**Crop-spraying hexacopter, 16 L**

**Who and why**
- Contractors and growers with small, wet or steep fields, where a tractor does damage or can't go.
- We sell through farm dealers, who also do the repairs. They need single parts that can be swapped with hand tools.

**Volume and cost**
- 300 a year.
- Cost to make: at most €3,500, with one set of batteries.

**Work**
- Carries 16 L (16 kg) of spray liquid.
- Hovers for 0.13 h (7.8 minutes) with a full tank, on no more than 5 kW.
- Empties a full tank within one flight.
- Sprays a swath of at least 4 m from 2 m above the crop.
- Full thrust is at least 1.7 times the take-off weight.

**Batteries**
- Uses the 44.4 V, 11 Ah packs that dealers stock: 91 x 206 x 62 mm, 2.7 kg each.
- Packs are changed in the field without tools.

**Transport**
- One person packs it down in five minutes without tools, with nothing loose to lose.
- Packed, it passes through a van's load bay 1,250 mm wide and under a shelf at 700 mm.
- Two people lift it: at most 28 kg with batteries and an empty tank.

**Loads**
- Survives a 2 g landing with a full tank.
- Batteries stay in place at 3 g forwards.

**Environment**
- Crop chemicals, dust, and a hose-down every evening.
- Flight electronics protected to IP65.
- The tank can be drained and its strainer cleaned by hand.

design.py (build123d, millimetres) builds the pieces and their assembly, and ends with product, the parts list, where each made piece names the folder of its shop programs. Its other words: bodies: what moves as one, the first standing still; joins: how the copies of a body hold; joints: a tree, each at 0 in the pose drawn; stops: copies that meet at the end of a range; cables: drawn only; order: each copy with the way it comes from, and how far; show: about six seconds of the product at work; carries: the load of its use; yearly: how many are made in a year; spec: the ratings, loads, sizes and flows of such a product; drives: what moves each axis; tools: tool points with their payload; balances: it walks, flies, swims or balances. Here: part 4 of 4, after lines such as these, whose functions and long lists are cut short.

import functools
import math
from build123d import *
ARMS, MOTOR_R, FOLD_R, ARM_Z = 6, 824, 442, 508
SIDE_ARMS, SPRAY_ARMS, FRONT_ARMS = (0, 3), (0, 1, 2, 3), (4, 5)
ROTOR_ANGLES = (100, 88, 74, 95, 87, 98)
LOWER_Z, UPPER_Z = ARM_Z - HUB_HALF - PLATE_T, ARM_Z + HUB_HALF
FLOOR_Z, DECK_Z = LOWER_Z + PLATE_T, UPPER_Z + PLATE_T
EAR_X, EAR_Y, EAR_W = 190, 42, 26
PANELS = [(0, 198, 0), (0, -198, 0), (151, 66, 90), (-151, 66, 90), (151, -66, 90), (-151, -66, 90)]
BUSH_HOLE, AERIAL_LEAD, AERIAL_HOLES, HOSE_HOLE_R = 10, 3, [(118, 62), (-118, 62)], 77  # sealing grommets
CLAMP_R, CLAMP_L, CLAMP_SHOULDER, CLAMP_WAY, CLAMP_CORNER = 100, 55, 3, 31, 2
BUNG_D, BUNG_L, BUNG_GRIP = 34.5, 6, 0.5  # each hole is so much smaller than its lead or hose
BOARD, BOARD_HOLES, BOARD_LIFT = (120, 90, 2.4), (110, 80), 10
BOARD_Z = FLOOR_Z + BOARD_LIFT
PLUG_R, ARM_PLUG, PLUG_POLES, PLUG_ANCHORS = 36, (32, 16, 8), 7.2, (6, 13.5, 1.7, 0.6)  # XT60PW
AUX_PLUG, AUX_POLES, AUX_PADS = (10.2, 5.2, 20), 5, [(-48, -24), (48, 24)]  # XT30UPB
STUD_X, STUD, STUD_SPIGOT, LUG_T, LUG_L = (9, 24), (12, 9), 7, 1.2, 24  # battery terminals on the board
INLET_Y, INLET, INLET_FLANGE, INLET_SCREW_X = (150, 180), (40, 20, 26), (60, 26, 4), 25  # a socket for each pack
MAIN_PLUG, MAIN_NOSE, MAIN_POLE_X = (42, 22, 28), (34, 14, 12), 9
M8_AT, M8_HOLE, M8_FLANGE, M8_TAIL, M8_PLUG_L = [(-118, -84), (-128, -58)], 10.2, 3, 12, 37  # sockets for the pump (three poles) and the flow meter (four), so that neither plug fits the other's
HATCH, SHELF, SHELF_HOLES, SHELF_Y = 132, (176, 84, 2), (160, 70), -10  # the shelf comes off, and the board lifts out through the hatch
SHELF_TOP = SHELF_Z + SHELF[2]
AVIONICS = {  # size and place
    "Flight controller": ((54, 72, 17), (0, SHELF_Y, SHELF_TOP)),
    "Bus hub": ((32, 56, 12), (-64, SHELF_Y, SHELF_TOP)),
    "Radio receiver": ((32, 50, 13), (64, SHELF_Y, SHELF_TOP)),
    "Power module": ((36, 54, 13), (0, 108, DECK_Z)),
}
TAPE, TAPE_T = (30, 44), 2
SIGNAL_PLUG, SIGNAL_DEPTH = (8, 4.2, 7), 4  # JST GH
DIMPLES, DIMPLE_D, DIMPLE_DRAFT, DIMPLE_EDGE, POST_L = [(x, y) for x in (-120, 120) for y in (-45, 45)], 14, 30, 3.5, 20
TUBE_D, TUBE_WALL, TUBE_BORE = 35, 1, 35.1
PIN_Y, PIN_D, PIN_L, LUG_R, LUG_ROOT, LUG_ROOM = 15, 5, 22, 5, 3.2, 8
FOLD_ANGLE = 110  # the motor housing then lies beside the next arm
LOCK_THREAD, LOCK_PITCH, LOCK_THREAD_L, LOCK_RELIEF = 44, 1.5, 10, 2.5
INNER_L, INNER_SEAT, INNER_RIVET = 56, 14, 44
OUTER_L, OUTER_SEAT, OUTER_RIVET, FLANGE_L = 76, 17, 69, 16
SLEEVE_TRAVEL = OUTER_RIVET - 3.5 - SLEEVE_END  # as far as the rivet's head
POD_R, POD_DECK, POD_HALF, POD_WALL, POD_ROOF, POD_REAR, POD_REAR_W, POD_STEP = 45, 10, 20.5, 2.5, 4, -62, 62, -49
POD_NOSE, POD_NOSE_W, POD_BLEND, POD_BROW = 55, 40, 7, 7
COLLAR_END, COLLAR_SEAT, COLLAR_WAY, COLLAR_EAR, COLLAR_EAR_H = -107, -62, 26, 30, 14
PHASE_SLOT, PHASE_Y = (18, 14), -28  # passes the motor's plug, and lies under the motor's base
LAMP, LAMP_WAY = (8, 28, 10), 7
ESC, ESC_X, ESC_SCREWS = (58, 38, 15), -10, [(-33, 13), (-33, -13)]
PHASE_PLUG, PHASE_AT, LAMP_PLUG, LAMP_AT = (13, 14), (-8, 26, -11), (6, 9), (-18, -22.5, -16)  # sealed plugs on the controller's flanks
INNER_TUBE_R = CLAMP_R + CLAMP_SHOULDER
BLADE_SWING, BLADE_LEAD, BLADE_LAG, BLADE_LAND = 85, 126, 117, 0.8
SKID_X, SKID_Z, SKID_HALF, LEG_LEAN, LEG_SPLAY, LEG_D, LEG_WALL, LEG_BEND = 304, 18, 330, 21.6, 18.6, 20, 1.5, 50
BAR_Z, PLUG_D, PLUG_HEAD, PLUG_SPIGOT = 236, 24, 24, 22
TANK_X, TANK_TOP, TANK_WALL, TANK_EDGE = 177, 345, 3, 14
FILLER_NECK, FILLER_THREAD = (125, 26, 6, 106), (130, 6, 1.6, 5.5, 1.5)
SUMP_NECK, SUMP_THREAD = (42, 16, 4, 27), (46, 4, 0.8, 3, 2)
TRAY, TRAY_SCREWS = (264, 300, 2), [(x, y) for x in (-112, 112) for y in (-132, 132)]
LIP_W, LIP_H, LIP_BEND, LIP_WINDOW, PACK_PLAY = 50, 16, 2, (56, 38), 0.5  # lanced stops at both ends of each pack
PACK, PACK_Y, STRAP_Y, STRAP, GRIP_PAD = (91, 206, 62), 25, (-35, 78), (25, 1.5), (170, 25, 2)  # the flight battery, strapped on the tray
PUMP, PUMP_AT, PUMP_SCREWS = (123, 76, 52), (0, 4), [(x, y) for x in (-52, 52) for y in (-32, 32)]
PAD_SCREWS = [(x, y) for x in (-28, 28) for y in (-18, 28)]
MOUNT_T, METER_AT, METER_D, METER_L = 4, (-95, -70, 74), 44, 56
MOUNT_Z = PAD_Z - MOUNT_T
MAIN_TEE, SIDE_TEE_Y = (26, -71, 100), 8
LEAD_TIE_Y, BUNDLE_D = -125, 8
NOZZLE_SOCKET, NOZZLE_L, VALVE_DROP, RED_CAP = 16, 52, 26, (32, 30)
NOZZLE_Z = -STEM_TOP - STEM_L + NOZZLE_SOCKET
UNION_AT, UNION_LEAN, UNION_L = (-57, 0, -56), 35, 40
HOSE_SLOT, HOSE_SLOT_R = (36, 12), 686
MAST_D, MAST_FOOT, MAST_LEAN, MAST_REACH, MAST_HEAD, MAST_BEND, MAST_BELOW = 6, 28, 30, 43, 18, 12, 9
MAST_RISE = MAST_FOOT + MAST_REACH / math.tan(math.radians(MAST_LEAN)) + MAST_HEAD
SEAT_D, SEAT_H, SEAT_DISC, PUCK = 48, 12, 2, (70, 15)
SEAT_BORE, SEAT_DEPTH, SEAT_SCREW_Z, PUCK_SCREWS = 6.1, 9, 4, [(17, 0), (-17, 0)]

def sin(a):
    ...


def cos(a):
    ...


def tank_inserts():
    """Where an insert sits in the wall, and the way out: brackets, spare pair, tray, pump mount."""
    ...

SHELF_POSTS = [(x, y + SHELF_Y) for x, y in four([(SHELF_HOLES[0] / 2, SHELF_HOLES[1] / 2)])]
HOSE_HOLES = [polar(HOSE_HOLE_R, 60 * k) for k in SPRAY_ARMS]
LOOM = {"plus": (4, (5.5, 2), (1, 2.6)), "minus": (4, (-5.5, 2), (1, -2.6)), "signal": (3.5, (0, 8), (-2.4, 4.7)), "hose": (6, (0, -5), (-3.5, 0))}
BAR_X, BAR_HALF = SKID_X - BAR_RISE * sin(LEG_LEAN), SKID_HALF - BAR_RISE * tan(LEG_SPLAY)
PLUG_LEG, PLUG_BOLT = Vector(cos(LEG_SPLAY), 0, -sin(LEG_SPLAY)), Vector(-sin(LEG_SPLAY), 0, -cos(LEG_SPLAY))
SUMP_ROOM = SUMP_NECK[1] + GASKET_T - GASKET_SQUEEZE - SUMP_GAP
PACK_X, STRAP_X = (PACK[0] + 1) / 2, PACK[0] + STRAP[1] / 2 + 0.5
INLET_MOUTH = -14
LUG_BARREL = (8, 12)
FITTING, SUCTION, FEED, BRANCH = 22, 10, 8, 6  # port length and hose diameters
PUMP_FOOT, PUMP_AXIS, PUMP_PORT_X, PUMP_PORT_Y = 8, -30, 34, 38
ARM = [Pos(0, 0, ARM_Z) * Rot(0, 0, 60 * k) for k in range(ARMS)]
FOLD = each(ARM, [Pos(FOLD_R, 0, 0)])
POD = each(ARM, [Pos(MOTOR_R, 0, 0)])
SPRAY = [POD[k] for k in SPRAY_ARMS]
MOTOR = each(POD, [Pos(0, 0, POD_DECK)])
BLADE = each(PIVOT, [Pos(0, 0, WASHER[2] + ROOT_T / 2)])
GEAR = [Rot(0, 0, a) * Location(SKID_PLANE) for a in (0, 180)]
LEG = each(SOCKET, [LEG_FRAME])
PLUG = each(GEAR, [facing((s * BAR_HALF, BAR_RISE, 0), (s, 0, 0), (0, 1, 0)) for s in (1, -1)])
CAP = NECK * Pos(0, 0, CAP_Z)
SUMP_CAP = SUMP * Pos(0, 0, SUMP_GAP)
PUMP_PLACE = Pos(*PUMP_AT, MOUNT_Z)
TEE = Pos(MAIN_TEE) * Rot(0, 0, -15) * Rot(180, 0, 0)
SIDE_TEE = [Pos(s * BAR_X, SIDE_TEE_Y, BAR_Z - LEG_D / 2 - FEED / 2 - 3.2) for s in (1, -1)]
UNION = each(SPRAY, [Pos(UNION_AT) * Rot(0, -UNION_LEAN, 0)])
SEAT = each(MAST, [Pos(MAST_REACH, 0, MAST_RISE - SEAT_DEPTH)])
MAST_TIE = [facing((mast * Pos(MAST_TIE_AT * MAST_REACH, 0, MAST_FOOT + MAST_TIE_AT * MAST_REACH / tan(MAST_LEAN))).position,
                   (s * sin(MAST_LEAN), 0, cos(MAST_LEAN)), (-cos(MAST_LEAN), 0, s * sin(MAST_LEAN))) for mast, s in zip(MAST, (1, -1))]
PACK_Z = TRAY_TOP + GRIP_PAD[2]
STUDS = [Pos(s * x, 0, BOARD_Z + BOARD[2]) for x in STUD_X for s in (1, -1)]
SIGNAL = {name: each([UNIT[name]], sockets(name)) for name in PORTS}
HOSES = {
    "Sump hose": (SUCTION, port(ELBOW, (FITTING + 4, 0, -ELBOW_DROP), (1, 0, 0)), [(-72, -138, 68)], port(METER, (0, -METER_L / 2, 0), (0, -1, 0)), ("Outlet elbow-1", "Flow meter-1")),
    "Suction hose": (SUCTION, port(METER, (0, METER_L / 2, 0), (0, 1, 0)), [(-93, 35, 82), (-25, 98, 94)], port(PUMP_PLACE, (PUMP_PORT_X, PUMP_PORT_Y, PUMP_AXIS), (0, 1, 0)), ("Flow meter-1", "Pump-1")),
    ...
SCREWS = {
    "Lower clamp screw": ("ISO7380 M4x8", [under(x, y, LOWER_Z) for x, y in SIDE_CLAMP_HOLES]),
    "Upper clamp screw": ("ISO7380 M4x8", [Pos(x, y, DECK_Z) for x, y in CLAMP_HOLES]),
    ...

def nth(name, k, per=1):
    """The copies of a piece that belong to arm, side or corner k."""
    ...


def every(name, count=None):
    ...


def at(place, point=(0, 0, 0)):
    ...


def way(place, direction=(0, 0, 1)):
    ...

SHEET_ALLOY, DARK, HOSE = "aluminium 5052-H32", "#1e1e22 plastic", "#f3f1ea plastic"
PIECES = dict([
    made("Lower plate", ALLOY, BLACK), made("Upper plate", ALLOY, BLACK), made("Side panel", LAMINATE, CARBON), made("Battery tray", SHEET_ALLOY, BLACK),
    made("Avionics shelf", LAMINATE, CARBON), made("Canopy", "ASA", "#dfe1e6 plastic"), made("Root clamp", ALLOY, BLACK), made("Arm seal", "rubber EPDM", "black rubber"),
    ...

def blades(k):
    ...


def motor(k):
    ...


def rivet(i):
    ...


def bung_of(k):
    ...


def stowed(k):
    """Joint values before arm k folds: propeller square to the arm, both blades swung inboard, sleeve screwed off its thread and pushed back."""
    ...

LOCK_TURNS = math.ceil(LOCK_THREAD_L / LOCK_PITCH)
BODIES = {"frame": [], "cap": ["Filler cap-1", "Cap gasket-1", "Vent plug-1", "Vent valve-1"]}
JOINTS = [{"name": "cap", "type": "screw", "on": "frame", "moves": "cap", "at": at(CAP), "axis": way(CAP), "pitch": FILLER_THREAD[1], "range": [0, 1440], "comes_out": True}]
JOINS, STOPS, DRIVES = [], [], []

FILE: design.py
for k in range(ARMS):
    n = k + 1
    BODIES[f"arm {n}"] = [f"{name}-{n}" for name in ("Outer hinge", "Outer tube", "Motor housing", "Housing cover", "Speed controller", "Phase plug", "Lamp", "Lamp plug", "Collar pin screw")]
    BODIES[f"arm {n}"] += motor(k)[:-1] + rivet(2 * k + 1) + nth("Fold spring", k, 2) + nth("Collar screw", k, 2) + nth("Motor screw", k, 4) + nth("Cover screw", k, 4) + nth("Controller screw", k, 2)
    BODIES[f"sleeve {n}"] = [f"Lock sleeve-{n}"]
    BODIES[f"rotor {n}"] = [f"Motor rotor-{n}", f"Blade hub-{n}", f"Hub cap-{n}", *nth("Hub screw", k, 4), *nth("Blade washer", k, 4)]
    BODIES[f"rotor {n}"] += [copy for name in ("Pivot sleeve", "Blade spring", "Blade bolt", "Blade nut") for copy in nth(name, k, 2)]
    JOINTS += [
        {"name": f"fold {n}", "type": "hinge", "on": "frame", "moves": f"arm {n}", "at": at(FOLD[k], (0, PIN_Y, 0)), "axis": [0, 0, 1], "range": [0, FOLD_ANGLE],
         "after": stowed(k), "holds_by": [nth("Fold spring", k, 2)[1], f"Fold shim-{n}"]},
        # The sleeve is a union nut, captive on the folding half. For seven turns it follows the greased M44 x 1.5 thread of the fixed half, braked by the O-ring;
        # only then is it free to slide back.
        {"name": f"lock {n}", "type": "turn-slide", "on": f"arm {n}", "moves": f"sleeve {n}", "at": at(FOLD[k]), "axis": way(FOLD[k], (1, 0, 0)),
         "range": {"slide": [0, SLEEVE_TRAVEL]}, "holds_by": [f"Sleeve ring-{n}", f"Lock sleeve-{n}"]},
        {"name": f"rotor {n}", "type": "hinge", "on": f"arm {n}", "moves": f"rotor {n}", "at": at(MOTOR[k]), "axis": [0, 0, 1]}]
    for i, side in enumerate("ab"):
        BODIES[f"blade {n}{side}"] = [blades(k)[i]]
        JOINTS.append({"name": f"blade {n}{side}", "type": "hinge", "on": f"rotor {n}", "moves": f"blade {n}{side}", "at": at(BLADE[2 * k + i]), "axis": [0, 0, 1],
                       "range": [-BLADE_LEAD, BLADE_LAG] if k % 2 else [-BLADE_LAG, BLADE_LEAD], "holds_by": [nth("Blade washer", 2 * k + i, 2)[1], blades(k)[i]]})
    STOPS += [{"joint": f"fold {n}", "at": end, "between": [f"Outer hinge-{n}", f"Inner hinge-{n}"]} for end in (0, FOLD_ANGLE)]
    # 0.095 N m an ampere: 62 N of thrust in loaded hover (2,700 rpm, 2.5 N m) and 130 N at full throttle (3,900 rpm, 5.2 N m)
    DRIVES.append({"joint": f"rotor {n}", "by": [f"Motor stator-{n}", f"Motor rotor-{n}"], "rated": 2.8, "peak": 5.2, "speed": 23400})
    JOINS += [[f"{a}-{n}", f"{b}-{n}", how] for a, b, how in (
        ("Root clamp", "Inner tube", "clamp"), ("Arm seal", "Inner tube", "press"), ("Inner hinge", "Inner tube", "glue"), ("Hinge pin", "Inner hinge", "press"),
        ("Outer hinge", "Outer tube", "glue"), ("Motor housing", "Outer tube", "clamp"), ("Lamp", "Motor housing", "glue"),
        ("Phase plug", "Speed controller", "press"), ("Lamp plug", "Speed controller", "press"))]
    JOINS += [[bung_of(k), f"Inner tube-{n}", "press"], [f"Arm plug-{n}", "Power board-1", "solder"], *([*rivet(i), "crimp"] for i in (2 * k, 2 * k + 1))]
# A hose is held by the toothed collet of its push-in fitting, and sealed by the fitting's O-ring
for i, k in enumerate(SPRAY_ARMS):
    JOINS.append([f"Slot liner-{i + 1}", f"Outer tube-{k + 1}", "glue"])
    BODIES[f"arm {k + 1}"] += [f"{name}-{i + 1}" for name in ("Slot liner", "Stem holder", "Nozzle stem", "Nozzle body", "Nozzle cap", "Hose union", "Nozzle hose")] + nth("Holder screw", i, 4) + nth("Stem screw", i, 2)
    JOINS += [[f"Nozzle hose-{i + 1}", f"{fitting}-{i + 1}", "press"] for fitting in ("Hose union", "Nozzle body")]
JOINS += [[f"{name}-1", fitting, "press"] for name, row in HOSES.items() for fitting in row[4]]
for i in range(2):
    JOINS += [[f"Mast tie-{i + 1}", f"Antenna mast-{i + 1}", "tie"], [f"Leg tie-{i + 1}", f"Skid frame-{i + 1}", "tie"], [f"Grip pad-{i + 1}", "Battery tray-1", "glue"],
              [f"Battery plug-{i + 1}", f"Battery socket-{i + 1}", "press"], [f"Auxiliary plug-{i + 1}", "Power board-1", "solder"]]
    JOINS += [[foot, f"Skid frame-{i + 1}", "press"] for foot in nth("Skid foot", i, 2)] + [[plug, f"Tank bar-{i + 1}", "glue"] for plug in nth("Bar plug", i, 2)]
    JOINS += [[bracket, f"Tank bar-{i + 1}", "clamp"] for bracket in nth("Tank bracket", i, 2)]
    JOINS += [[tie, other, "tie"] for tie in nth("Tee tie", i, 2) for other in (f"Tank bar-{i + 1}", f"Side tee-{i + 1}")]
for i, name in enumerate(AVIONICS):
    JOINS += [[f"Foam pad-{i + 1}", "Upper plate-1" if name == "Power module" else "Avionics shelf-1", "glue"], [f"{name}-1", f"Foam pad-{i + 1}", "glue"]]
TANK_INSERTS, GROMMETS = every("Tank insert", len(tank_inserts())), every("Grommet", len(AERIAL_HOLES)) + every("Hose grommet", len(HOSE_HOLES))
SIGNAL_PLUGS = [(f"Signal plug-{i + 1}", *socket) for i, socket in enumerate((name, place) for name, places in SIGNAL.items() for place in places)]
JOINS += [[ring, "Lower plate-1", "snap"] for ring in GROMMETS] + [[part, "Lower plate-1", "glue"] for part in ("Rim strip-1", "Hub vent-1", *every("Side panel", len(PANELS)))]
JOINS += [[plug, f"{unit}-1", "press"] for plug, unit, _ in SIGNAL_PLUGS] + [[stud, "Power board-1", "solder"] for stud in every("Board terminal", len(STUDS))]
# The battery straps close by hook and loop, and are opened at each change of packs
JOINS += [[insert, "Tank-1", "press"] for insert in TANK_INSERTS] + [[strap, pack, "tie"] for strap in every("Battery strap", 2) for pack in every("Battery pack", 2)]
JOINS += [["Sump gasket-1", "Sump cap-1", "press"], ["Vent plug-1", "Filler cap-1", "snap"], ["Vent valve-1", "Vent plug-1", "press"],
          ["Cap gasket-1", "Filler cap-1", "press"], ["Lead tie-1", "Tank bar-2", "tie"]]


# Order of assembly

def put(names, place=None, direction=(0, 0, 1), travel=40):
    return {"put": [names] if isinstance(names, str) else names, "from": way(place or Location(), direction), "travel": travel}


def drive(name, k=None, per=1):
    """Steps that drive these screws, each along its own axis."""
    places = SCREWS[name][1]
    chosen = range(len(places)) if k is None else range(k * per, (k + 1) * per)
    ways = {}
    for i in chosen:
        ways.setdefault(tuple(v + 0.0 for v in way(places[i])), []).append(f"{name}-{i + 1}")
    return [{"put": names, "from": list(direction), "travel": 45} for direction, names in ways.items()]


def group(name, steps, place=None, direction=(0, 0, 1), travel=60):
    return [{"group": name, "steps": steps}, put(f"@{name}", place, direction, travel)]


def screwed(name, steps, place, pitch):
    """A cap that is built aside, and screwed onto its neck."""
    return [{"group": name, "steps": steps}, {**put(f"@{name}", place, travel=36), "lead": pitch, "at": at(place)}]


OUT, IN, BELOW = (1, 0, 0), (-1, 0, 0), (0, 0, -1)


def arm_steps(k):
    n, fold = k + 1, FOLD[k]
    cover = [{"put": [f"Housing cover-{n}"]}, put(f"Speed controller-{n}"), *drive("Controller screw", k, 2), put([f"Phase plug-{n}", f"Lamp plug-{n}"], fold, OUT, 10)]
    drive_unit = [{"put": [f"Motor housing-{n}"]}, put(motor(k)), *drive("Motor screw", k, 4), put(f"Lamp-{n}", None, BELOW, 20),
                  *group(f"cover {n}", cover, None, BELOW), *drive("Cover screw", k, 4)]
    arm = [{"put": [f"Inner hinge-{n}"]}, put(f"Sleeve ring-{n}", fold, IN, 40), put(f"Inner tube-{n}", fold, IN, 60), put(rivet(2 * k), None, BELOW, 15),
           put(f"Arm seal-{n}", fold, IN, 150), put(bung_of(k), fold, IN, 20), put(f"Outer hinge-{n}", fold, OUT),
           *(put(washer, fold, (0, 1, 0), 15) for washer in (*nth("Fold spring", k, 2), f"Fold shim-{n}")), put(f"Hinge pin-{n}"), put(f"Lock sleeve-{n}", fold, OUT, 120),
           put(f"Outer tube-{n}", fold, OUT, 80), put(rivet(2 * k + 1), None, BELOW, 15),
           *group(f"drive {n}", drive_unit, fold, OUT), *drive("Collar pin screw", k), *drive("Collar screw", k, 2)]
    return group(f"boom {n}", arm, fold, OUT, 130)


def gear_steps(i):
    """The brackets' pinch screws are left slack until the tank is in, so that each bracket can slide to its inserts."""
    bar = [{"put": [f"Tank bar-{i + 1}"]}, put(f"Tank bracket-{2 * i + 1}", None, (0, -1, 0), 200), put(f"Tank bracket-{2 * i + 2}", None, (0, 1, 0), 200),
           *drive("Bracket pinch screw", i, 2), *(put(f"Bar plug-{j + 1}", PLUG[j]) for j in (2 * i, 2 * i + 1))]
    steps = [{"put": [f"Skid frame-{i + 1}"]}, {"put": nth("Skid foot", i, 2), "along": f"Skid frame-{i + 1}"},
             *group(f"bar {i + 1}", bar, GEAR[i], (0, -1, 0), 110),
             *(put(f"Crush sleeve-{j + 1}", PLUG[j], -PLUG_BOLT, 25) for j in (2 * i, 2 * i + 1)), *drive("Bar bolt", i, 2)]
    for j in (2 * i, 2 * i + 1):
        steps += [put(f"Leg socket-{j + 1}", LEG[j]), *drive("Leg bolt", j), put(f"Leg nut-{j + 1}", LEG[j], (0, -1, 0), 15)]
    return group(f"skid {i + 1}", steps, None, BELOW)


def nozzle_steps(i):
    n = i + 1
    return [put(f"Slot liner-{n}", None, BELOW, 10), put(f"Stem holder-{n}", None, BELOW), *drive("Holder screw", i, 4), put(f"Nozzle stem-{n}", None, BELOW, 70),
            put([f"Nozzle body-{n}", f"Nozzle cap-{n}"], None, BELOW), *drive("Stem screw", i, 2), {"put": [f"Nozzle hose-{n}"], "in_place": "threaded"}, put(f"Hose union-{n}", UNION[i], travel=12)]


def propeller_steps(k):
    n, washers = k + 1, nth("Blade washer", k, 4)
    steps = [{"put": [f"Blade hub-{n}"]}, put(nth("Pivot sleeve", k, 2)), put(washers[::2]), put(blades(k)), put(washers[1::2]), put(nth("Blade spring", k, 2)), put(f"Hub cap-{n}"),
             put(nth("Blade nut", k, 2), None, BELOW, 15), *drive("Blade bolt", k, 2)]
    return [*group(f"propeller {n}", steps), *drive("Hub screw", k, 4)]

def mast_steps(i):
    n = i + 1
    head = [{"put": [f"Antenna seat-{n}"]}, put(f"Antenna-{n}"), *drive("Antenna screw", i, 2)]
    mast = [{"put": [f"Antenna mast-{n}"]}, put(f"Mast nut-{n}", None, BELOW, 25), *group(f"head {n}", head, travel=20), put(f"Seat screw-{n}", SEAT[i], (0, 1, 0), 10)]
    return [*group(f"mast {n}", mast), put(f"Mast lock nut-{n}", None, BELOW, 20)]


TANK_STEPS = [
    {"put": ["Tank-1"]}, *(put(insert, None, direction, 25) for insert, (_, direction) in zip(TANK_INSERTS, tank_inserts())),
    *screwed("sump", [{"put": ["Sump cap-1"]}, put("Strainer-1"), put("Sump gasket-1")], SUMP_CAP, SUMP_THREAD[1]), put("Outlet elbow-1", None, BELOW),
    *group("mount", [{"put": ["Pump mount-1"]}, put("Flow meter-1", None, BELOW), *drive("Meter screw")], None, BELOW),
    put(every("Mount washer", len(PAD_SCREWS)), None, BELOW, 15), *drive("Mount screw"),
    put("Pump-1", None, BELOW), *drive("Pump screw"), put("Battery tray-1"), put(every("Tray washer", len(TRAY_SCREWS)), travel=15), *drive("Tray screw"), put(every("Grip pad", 2))]
ORDER = [
    {"put": ["Lower plate-1"]}, put(GROMMETS), put("Rim strip-1"), put("Hub vent-1"), put(every("Pillar", 8) + every("Board spacer", 4)), *drive("Lower pillar screw"),
    put([*every("Battery socket", 2), "Tank socket-1", "Meter socket-1"], None, BELOW), *drive("Battery socket screw"), put(every("Tank socket nut", 2)),
    *group("board", [{"put": ["Power board-1"]}, put(every("Board terminal", len(STUDS)) + every("Arm plug", ARMS) + every("Auxiliary plug", 2))]), *drive("Board screw"),
    put(every("Cable lug", len(STUDS))), *drive("Lug screw"),
    put(every("Root clamp", ARMS)), *drive("Lower clamp screw"), *gear_steps(0), *gear_steps(1), *drive("Socket screw"),
    *(step for k in range(ARMS) for step in arm_steps(k)), *drive("Root pin screw"), *drive("Root pinch screw"), put(every("Side panel", len(PANELS))),
    *group("deck", [{"put": ["Upper plate-1"]}, put(every("Canopy post", len(DIMPLES)) + every("Shelf spacer", len(SHELF_POSTS))), *drive("Post screw")]), *drive("Upper clamp screw"), *drive("Upper pillar screw"),
    put("Avionics shelf-1"), *drive("Shelf screw"), put(every("Foam pad", len(AVIONICS))), put([f"{name}-1" for name in AVIONICS]), *(put(plug, place, OUT, 6) for plug, _, place in SIGNAL_PLUGS),
    *group("tank", TANK_STEPS, None, (0, -1, 0), 520), *drive("Bracket screw"), put(["Tank plug-1", "Meter plug-1"], None, BELOW, 15),
    *(step for i in range(len(SPRAY_ARMS)) for step in nozzle_steps(i)), put("Pressure hose-1", None, (0, -1, 0), 12), put("Hose tee-1", TEE, (0, 1, 0), 12), put(every("Side tee", 2), None, BELOW),
    {"put": [*every("Tee tie", 4), "Lead tie-1", *every("Leg tie", 2)], "in_place": "tied"}, {"put": [f"{name}-1" for name in HOSES if name != "Pressure hose"], "in_place": "threaded"},
    put("Canopy-1", None, travel=130), *drive("Canopy screw"), *mast_steps(0), *mast_steps(1), {"put": every("Mast tie", 2), "in_place": "tied"},
    *screwed("cap", [{"put": ["Filler cap-1"]}, put("Cap gasket-1", CAP, BELOW), put("Vent plug-1", CAP), put("Vent valve-1", CAP)], CAP, FILLER_THREAD[1]),
    *({"put": [pack], "path": [[0, 0, LIP_H], [0, 300, 0]]} for pack in every("Battery pack", 2)), {"put": every("Battery strap", 2), "in_place": "tied"}, put(every("Battery plug", 2), None, BELOW, 15),
    *(step for k in range(ARMS) for step in propeller_steps(k)),
]


# Supply rails and what hangs on them:
#   44.4 V (50.4 full), two 12S 11 Ah packs in parallel, 114 A in loaded hover, 330 A for seconds. Each pack gives half, by its own 300 A anti-spark plug (the isolator),
#   a panel socket and two 8 AWG leads whose lugs are screwed to the power board
#     each motor, 18.5 A in hover and 55 A peak, unfused, as its controller limits the current: its own 80 A controller, by an XT60 plug and two 12 AWG leads inside the arm,
#     then three phase leads with a 60 A plug
#     pump, 2.9 A at most: its built-in controller, from a 4 A fuse and an XT30 plug on the board, with its pulse command from a PWM output of the flight controller, by a three-pole M8 plug under the hub and down the tank's front left corner
#     power module, 0.5 A: two-core lead from a 2 A fuse and an XT30 plug on the board
#   5 V, 3 A, from the power module: flight controller, and through it the receiver, the CAN bus hub with both antennas and, on a pulse input and by a four-pole M8 plug, the flow meter
#   5 V, 0.2 A, from each speed controller: its navigation lamp, by a plug
#   A signal lead runs from a plug in the flight controller to each speed controller. The motors have no brake or encoder; they are disarmed by radio, and by the flight controller itself when the radio link fails on the ground.
#   The packs' own boards guard the cells. The power board is varnished after soldering.

def cable(d, finish, *legs):
    """Each leg is a body, a frame and points in it; a point may bring its own direction."""
    spots = [(body, frame, p) for body, frame, points in legs for p in points]
    places = [Vector(at(frame, p[:3])) for _, frame, p in spots]
    through = []
    for i, (body, frame, p) in enumerate(spots):
        mean = sum(((b - a).normalized() for a, b in zip(places[max(i - 1, 0):i + 1], places[max(i - 1, 0) + 1:i + 2])), Vector())
        through.append([body, list(places[i]), way(frame, p[3]) if len(p) > 3 else list(mean.normalized())])
    return {"d": d, "finish": finish, "through": through}


WORLD, ABOVE, AFT, FORE = Location(), (0, 0, 1), (0, 1, 0), (0, -1, 0)
RED, LEAD = "red rubber", "black rubber"
PLUG_Z, AUX_Z, MODULE_Z = BOARD_Z + BOARD[2] + ARM_PLUG[2] / 2 - ARM_Z, BOARD_Z + BOARD[2] + AUX_PLUG[2], DECK_Z + TAPE_T + 7
REAR_WAY, FRONT_WAY, CROSS_Z = SHELF_Y + HATCH / 2 - 10, SHELF_Y - HATCH / 2 + 10, SHELF_TOP + 16
COIL_R, COIL_PITCH, BRAID_D, BRAID_L = 8, 100, 14, 80
ESC_END, CONTROLLER = ESC_X - ESC[0] / 2, SIGNAL["Flight controller"]


def loose(d, finish, points):
    return cable(d, finish, ("frame", WORLD, points))


def plugged(place, heading=OUT):
    """A lead's end on a signal plug."""
    return "frame", place, [(SIGNAL_PLUG[2] - SIGNAL_DEPTH, 0, 0, heading)]


def coil(start, quarters, y, z):
    """Open turns of the loom about the tube's axis, a point to each quarter."""
    lead = COIL_PITCH / (2 * math.pi)
    return [(start + COIL_PITCH * q / 4, y + COIL_R * cos(90 * q), z + COIL_R * sin(90 * q), (lead, -COIL_R * sin(90 * q), COIL_R * cos(90 * q))) for q in range(quarters + 1)]


def through_arm(k, strand):
    """From the bung that grips it, through both tubes; the open turns give 42 mm of slack, of which the fold takes 36."""
    _, root, fold = LOOM[strand]
    return [("frame", ARM[k], [(CLAMP_R - 4, *root, OUT), (INNER_TUBE_R + BUNG_L, *root, OUT), *coil(CLAMP_R + 52, 9, *fold), (FOLD_R - INNER_SEAT, *fold, OUT)]),
            (f"arm {k + 1}", FOLD[k], [(OUTER_SEAT, *fold, OUT), (40, *fold, OUT), *coil(82, 4, *fold)])]


def to_controller(k, strand):
    y, z = LOOM[strand][1]
    return *through_arm(k, strand), (f"arm {k + 1}", POD[k], [(-150, y, z + 2, OUT), (COLLAR_SEAT, 0.8 * y, z / 2 - 9, OUT), (ESC_END, y, z / 2 - 12, OUT)])


CABLES = []
for k in range(ARMS):
    arm, s = f"arm {k + 1}", 1 if k < 3 else -1
    for strand, y, finish in (("plus", PLUG_POLES / 2, RED), ("minus", -PLUG_POLES / 2, LEAD)):
        CABLES.append(cable(LOOM[strand][0], finish, ("frame", ARM[k], [(PLUG_R + ARM_PLUG[0] - 4, y, PLUG_Z, OUT)]), *to_controller(k, strand)))
    hatch = (1.5 * at(CONTROLLER[k])[0], REAR_WAY if s > 0 else FRONT_WAY, UPPER_Z, BELOW)
    CABLES.append(cable(LOOM["signal"][0], "white rubber", plugged(CONTROLLER[k]), ("frame", WORLD, [hatch]), *to_controller(k, "signal")))
    # The motor's and the lamp's leads loop round the controller, so that the cover drops far enough to reach their plugs.
    for i in (-1, 0, 1):
        x, y, z = PHASE_AT
        CABLES.append(cable(3, LEAD, (arm, POD[k], [(x + PHASE_PLUG[1], y, z + 3 * i, OUT), (31, 0, 3 * i - 9, FORE), (14 + 5 * i, 2 * i - 28, 3 * i - 8, (-1, -0.3, 0)), (5 * i, PHASE_Y, POD_DECK - POD_ROOF, ABOVE),
                                                    (5 * i, PHASE_Y, POD_DECK, ABOVE)])))
    x, y, z = LAMP_AT
    CABLES.append(cable(2, LEAD, (arm, POD[k], [(x + LAMP_PLUG[1], y, z, OUT), (14, -30, z, OUT), (29, -14, z, AFT), (39, 0, z, OUT), (POD_NOSE - LAMP[0], 0, z, OUT)])))

PACK_END, PACK_MID, MAIN_Z, LUG_Z = PACK_Y + PACK[1] / 2, PACK_Z + PACK[2] / 2, LOWER_Z + INLET_MOUTH - MAIN_PLUG[2], BOARD_Z + BOARD[2] + STUD[1] + LUG_BARREL[0] / 2
for y, stud, pack in zip(INLET_Y, STUD_X, (PACK_X, -PACK_X)):
    for s, finish in ((1, RED), (-1, LEAD)):
        pole = s * MAIN_POLE_X
        CABLES += [loose(6.5, finish, [(pack + pole, PACK_END, PACK_MID, AFT), (pack / 2 + pole, y + 26, PACK_MID + 22), (pole, y, MAIN_Z, ABOVE)]),
                   loose(6.5, finish, [(pole, y, LOWER_Z + INLET_MOUTH + INLET[2], ABOVE), (s * (MAIN_POLE_X + stud) / 2, y - 24, 518, FORE), (s * stud * 0.9, 90, 514, FORE), (s * stud, LUG_L, LUG_Z, FORE)])]

for s, hole, tie, socket in zip((1, -1), AERIAL_HOLES, MAST_TIE, SIGNAL["Bus hub"][1:]):
    puck = (s * (EAR_X + MAST_REACH + 29), EAR_Y, LOWER_Z - MAST_BELOW + MAST_RISE + SEAT_H - SEAT_DEPTH + 1, BELOW)
    across = [(x, REAR_WAY, CROSS_Z, IN) for x in (14, -36)] if s > 0 else []
    CABLES.append(cable(AERIAL_LEAD, LEAD, ("frame", WORLD, [puck]), ("frame", tie, [(0, -(MAST_D + AERIAL_LEAD) / 2, z, BELOW) for z in (4, -4)]),
                        ("frame", WORLD, [(s * (EAR_X + 8), EAR_Y + 18, 500), (s * (EAR_X - 36), hole[1], LOWER_Z - 34, (-s, 0, 0)), (*hole, LOWER_Z - 4, ABOVE),
                                          (*hole, FLOOR_Z + 3, ABOVE), (s * 92, 58, 514, (-s, 0, 0)), (s * 40, REAR_WAY, UPPER_Z + 4, ABOVE), *across]), plugged(socket, IN)))


def beside_tank(socket, u):
    """The lead to pump or meter, from its plug; the two hang side by side and are tied under the left bar."""
    hanging = [(-152, -112, 392), (-194, -160, 325), (-198, -172, 262), (-201, -163, 230)]
    return [(*M8_AT[socket], LOWER_Z - M8_FLANGE - M8_PLUG_L, BELOW), *((x + u, y, z) for x, y, z in hanging), *((u - BAR_X, LEAD_TIE_Y + y, BAR_Z - (LEG_D + BUNDLE_D) / 2, AFT) for y in (-8, 8))]


def to_socket(socket, u=0):
    return M8_AT[socket][0] + u, M8_AT[socket][1], LOWER_Z + M8_TAIL, BELOW


PUMP_END = (PUMP_AT[0] - PUMP[0] / 2, PUMP_AT[1], MOUNT_Z + PUMP_AXIS)
CABLES += [
    loose(4, LEAD, [(*AUX_PADS[1], AUX_Z, ABOVE), (34, REAR_WAY, DECK_Z + 3), (10, AVIONICS["Power module"][1][1] - AVIONICS["Power module"][0][1] / 2, MODULE_Z, AFT)]),
    cable(3, RED, plugged(SIGNAL["Power module"][0]), plugged(CONTROLLER[8], IN)),
    cable(3, LEAD, plugged(SIGNAL["Radio receiver"][0]), plugged(CONTROLLER[9], IN)), cable(3, LEAD, plugged(SIGNAL["Bus hub"][0]), plugged(CONTROLLER[10], IN)),
    loose(4, LEAD, [(*AUX_PADS[0], AUX_Z, ABOVE), (-56, -36, 529, (-2, -3, 0)), (-98, -76, 518), to_socket(0, 1.5)]),
    cable(2.5, LEAD, plugged(CONTROLLER[6]), ("frame", WORLD, [(-54, FRONT_WAY, UPPER_Z, BELOW), (-90, -88, 512), to_socket(0, -2)])),
    cable(3, LEAD, plugged(CONTROLLER[7]), ("frame", WORLD, [(-20, FRONT_WAY - 4, SHELF_TOP + 10, (-3, 0, -1)), (-42, FRONT_WAY, UPPER_Z, BELOW), (-90, -60, 512), to_socket(1)])),
    loose(4, LEAD, [*beside_tank(0, 1.7), (-135, -62, 140), (*PUMP_END, OUT)]),
    loose(3.5, LEAD, [*beside_tank(1, -2.2), (-160, -80, 150), (METER_AT[0] - METER_D / 2, *METER_AT[1:], OUT)]),
]

# Hoses from the tee under each bar, up through the lower plate and inside four arms, to the unions
HOSE_BEND, HOSE_STEP = 26, 18
for i, k in enumerate(SPRAY_ARMS):
    s, side_tee, arm, (x, y) = 1 if k < 2 else -1, SIDE_TEE[k // 2], f"arm {k + 1}", HOSE_HOLES[i]
    aft, beside = -1 if k in SIDE_ARMS else 1, s * (TANK_X + FEED)
    riser = SIDE_TEE_Y + aft * (FITTING + HOSE_STEP)
    rise = [("frame", side_tee, [(0, aft * FITTING, 0, (0, aft, 0)), (-s * 17, aft * (FITTING + HOSE_STEP), 7, (-s, 0, 0.7))]),
            ("frame", WORLD, [(beside, riser, BAR_Z + 22, ABOVE), (beside, riser, 295), (s * 152, y, 395)])]
    CABLES.append(cable(BRANCH, HOSE, *rise, ("frame", WORLD, [(x + s * (HOSE_BEND + 4), y, LOWER_Z - HOSE_BEND - 4, (-s, 0, 0)), (x, y, LOWER_Z - 3, ABOVE), (x, y, FLOOR_Z, ABOVE)]), *through_arm(k, "hose"),
                        (arm, ARM[k], [(HOSE_SLOT_R, 0, 0.5 - TUBE_D / 2, (5, 0, -3)), (MOTOR_R + COLLAR_END + 8, 0, -28, OUT)]), (arm, UNION[i], [(0, 0, UNION_L / 2, BELOW)])))

# A braided sleeve, tied to the loom at both ends, keeps it together and off the metal at each fold.
CABLES += [cable(BRAID_D, "black fabric", ("frame", fold, [(-BRAID_L / 2, 0, 0, OUT), (-INNER_SEAT, 0, 0, OUT)]), (f"arm {k + 1}", fold, [(OUTER_SEAT, 0, 0, OUT), (BRAID_L / 2, 0, 0, OUT)]))
           for k, fold in enumerate(FOLD)]


def for_all(name, value):
    return {name.format(k + 1): value for k in range(ARMS)}


SPIN = {f"rotor {k + 1}": (-1) ** k * 1800 + 90 - ROTOR_ANGLES[k] for k in range(ARMS)}
UNSCREWED = {**for_all("lock {}.turn", 360 * LOCK_TURNS), **for_all("lock {}.slide", LOCK_TURNS * LOCK_PITCH)}
SWUNG = {f"blade {k + 1}{side}": s * BLADE_SWING for k in range(ARMS) for side, s in (("a", 1), ("b", -1))}
product = {
    "name": "Crop-spraying hexacopter, 16 L",
    "yearly": 300,
    "pieces": PIECES, "bodies": BODIES, "joins": JOINS, "joints": JOINTS, "stops": STOPS, "drives": DRIVES, "cables": CABLES, "order": ORDER,
    "balances": True,
    "tools": [{"on": "Tank-1", "at": [0, -30, 240], "payload_kg": 16}],
    "carries": [{"on": ["Tank-1"], "newtons": 160}],
    "show": [
        {"move": SPIN, "seconds": 2.5, "steady": True},
        {"move": {**SWUNG, **UNSCREWED}, "seconds": 0.8},
        {"move": for_all("lock {}.slide", SLEEVE_TRAVEL), "seconds": 0.3},
        {"move": for_all("fold {}", FOLD_ANGLE), "seconds": 1.1},
        {"move": for_all("fold {}", 0), "seconds": 1.1},
        {"move": UNSCREWED, "seconds": 0.3},
        {"move": dict.fromkeys([*SWUNG, *UNSCREWED], 0), "seconds": 0.8},
    ],
    # The mass is an estimate: dry, with the flight battery; 38 kg with a full tank.
    # The hub is sealed by its rim strip, arm seals, bungs and grommets, and breathes by its vent. The arms and motor housings drain, and all that is electric in them is potted or sealed.
    # Loads: a motor at full throttle; tank, liquid, pump and packs (24 kg) at 2 g; a pack at 3 g in a landing with forward speed.
    "spec": {"grams": 22000, "volts": 44.4, "watts": 5000, "run_hours": 0.13, "ip": 65, "loads": [
        {"on": "Motor stator-1", "newtons": 130, "way": [0, 0, 1]}, {"on": "Tank-1", "newtons": 480, "way": [0, 0, -1]}, {"on": "Battery pack-1", "newtons": 80, "way": [0, -1, 0]}], "flows": [
        {"of": "water", "bar": 0.03, "in": at(SUMP_CAP, (0, 0, SUMP_ROOM)), "out": at(PUMP_PLACE, (PUMP_PORT_X, PUMP_PORT_Y - 14, PUMP_AXIS)), "bore": 5},
        {"of": "water", "bar": 3.5, "in": at(UNION[0], (0, 0, UNION_L / 2 - 2)), "out": at(SPRAY[0], (0, 0, NOZZLE_Z - NOZZLE_L - 10)), "bore": 3}]},
}
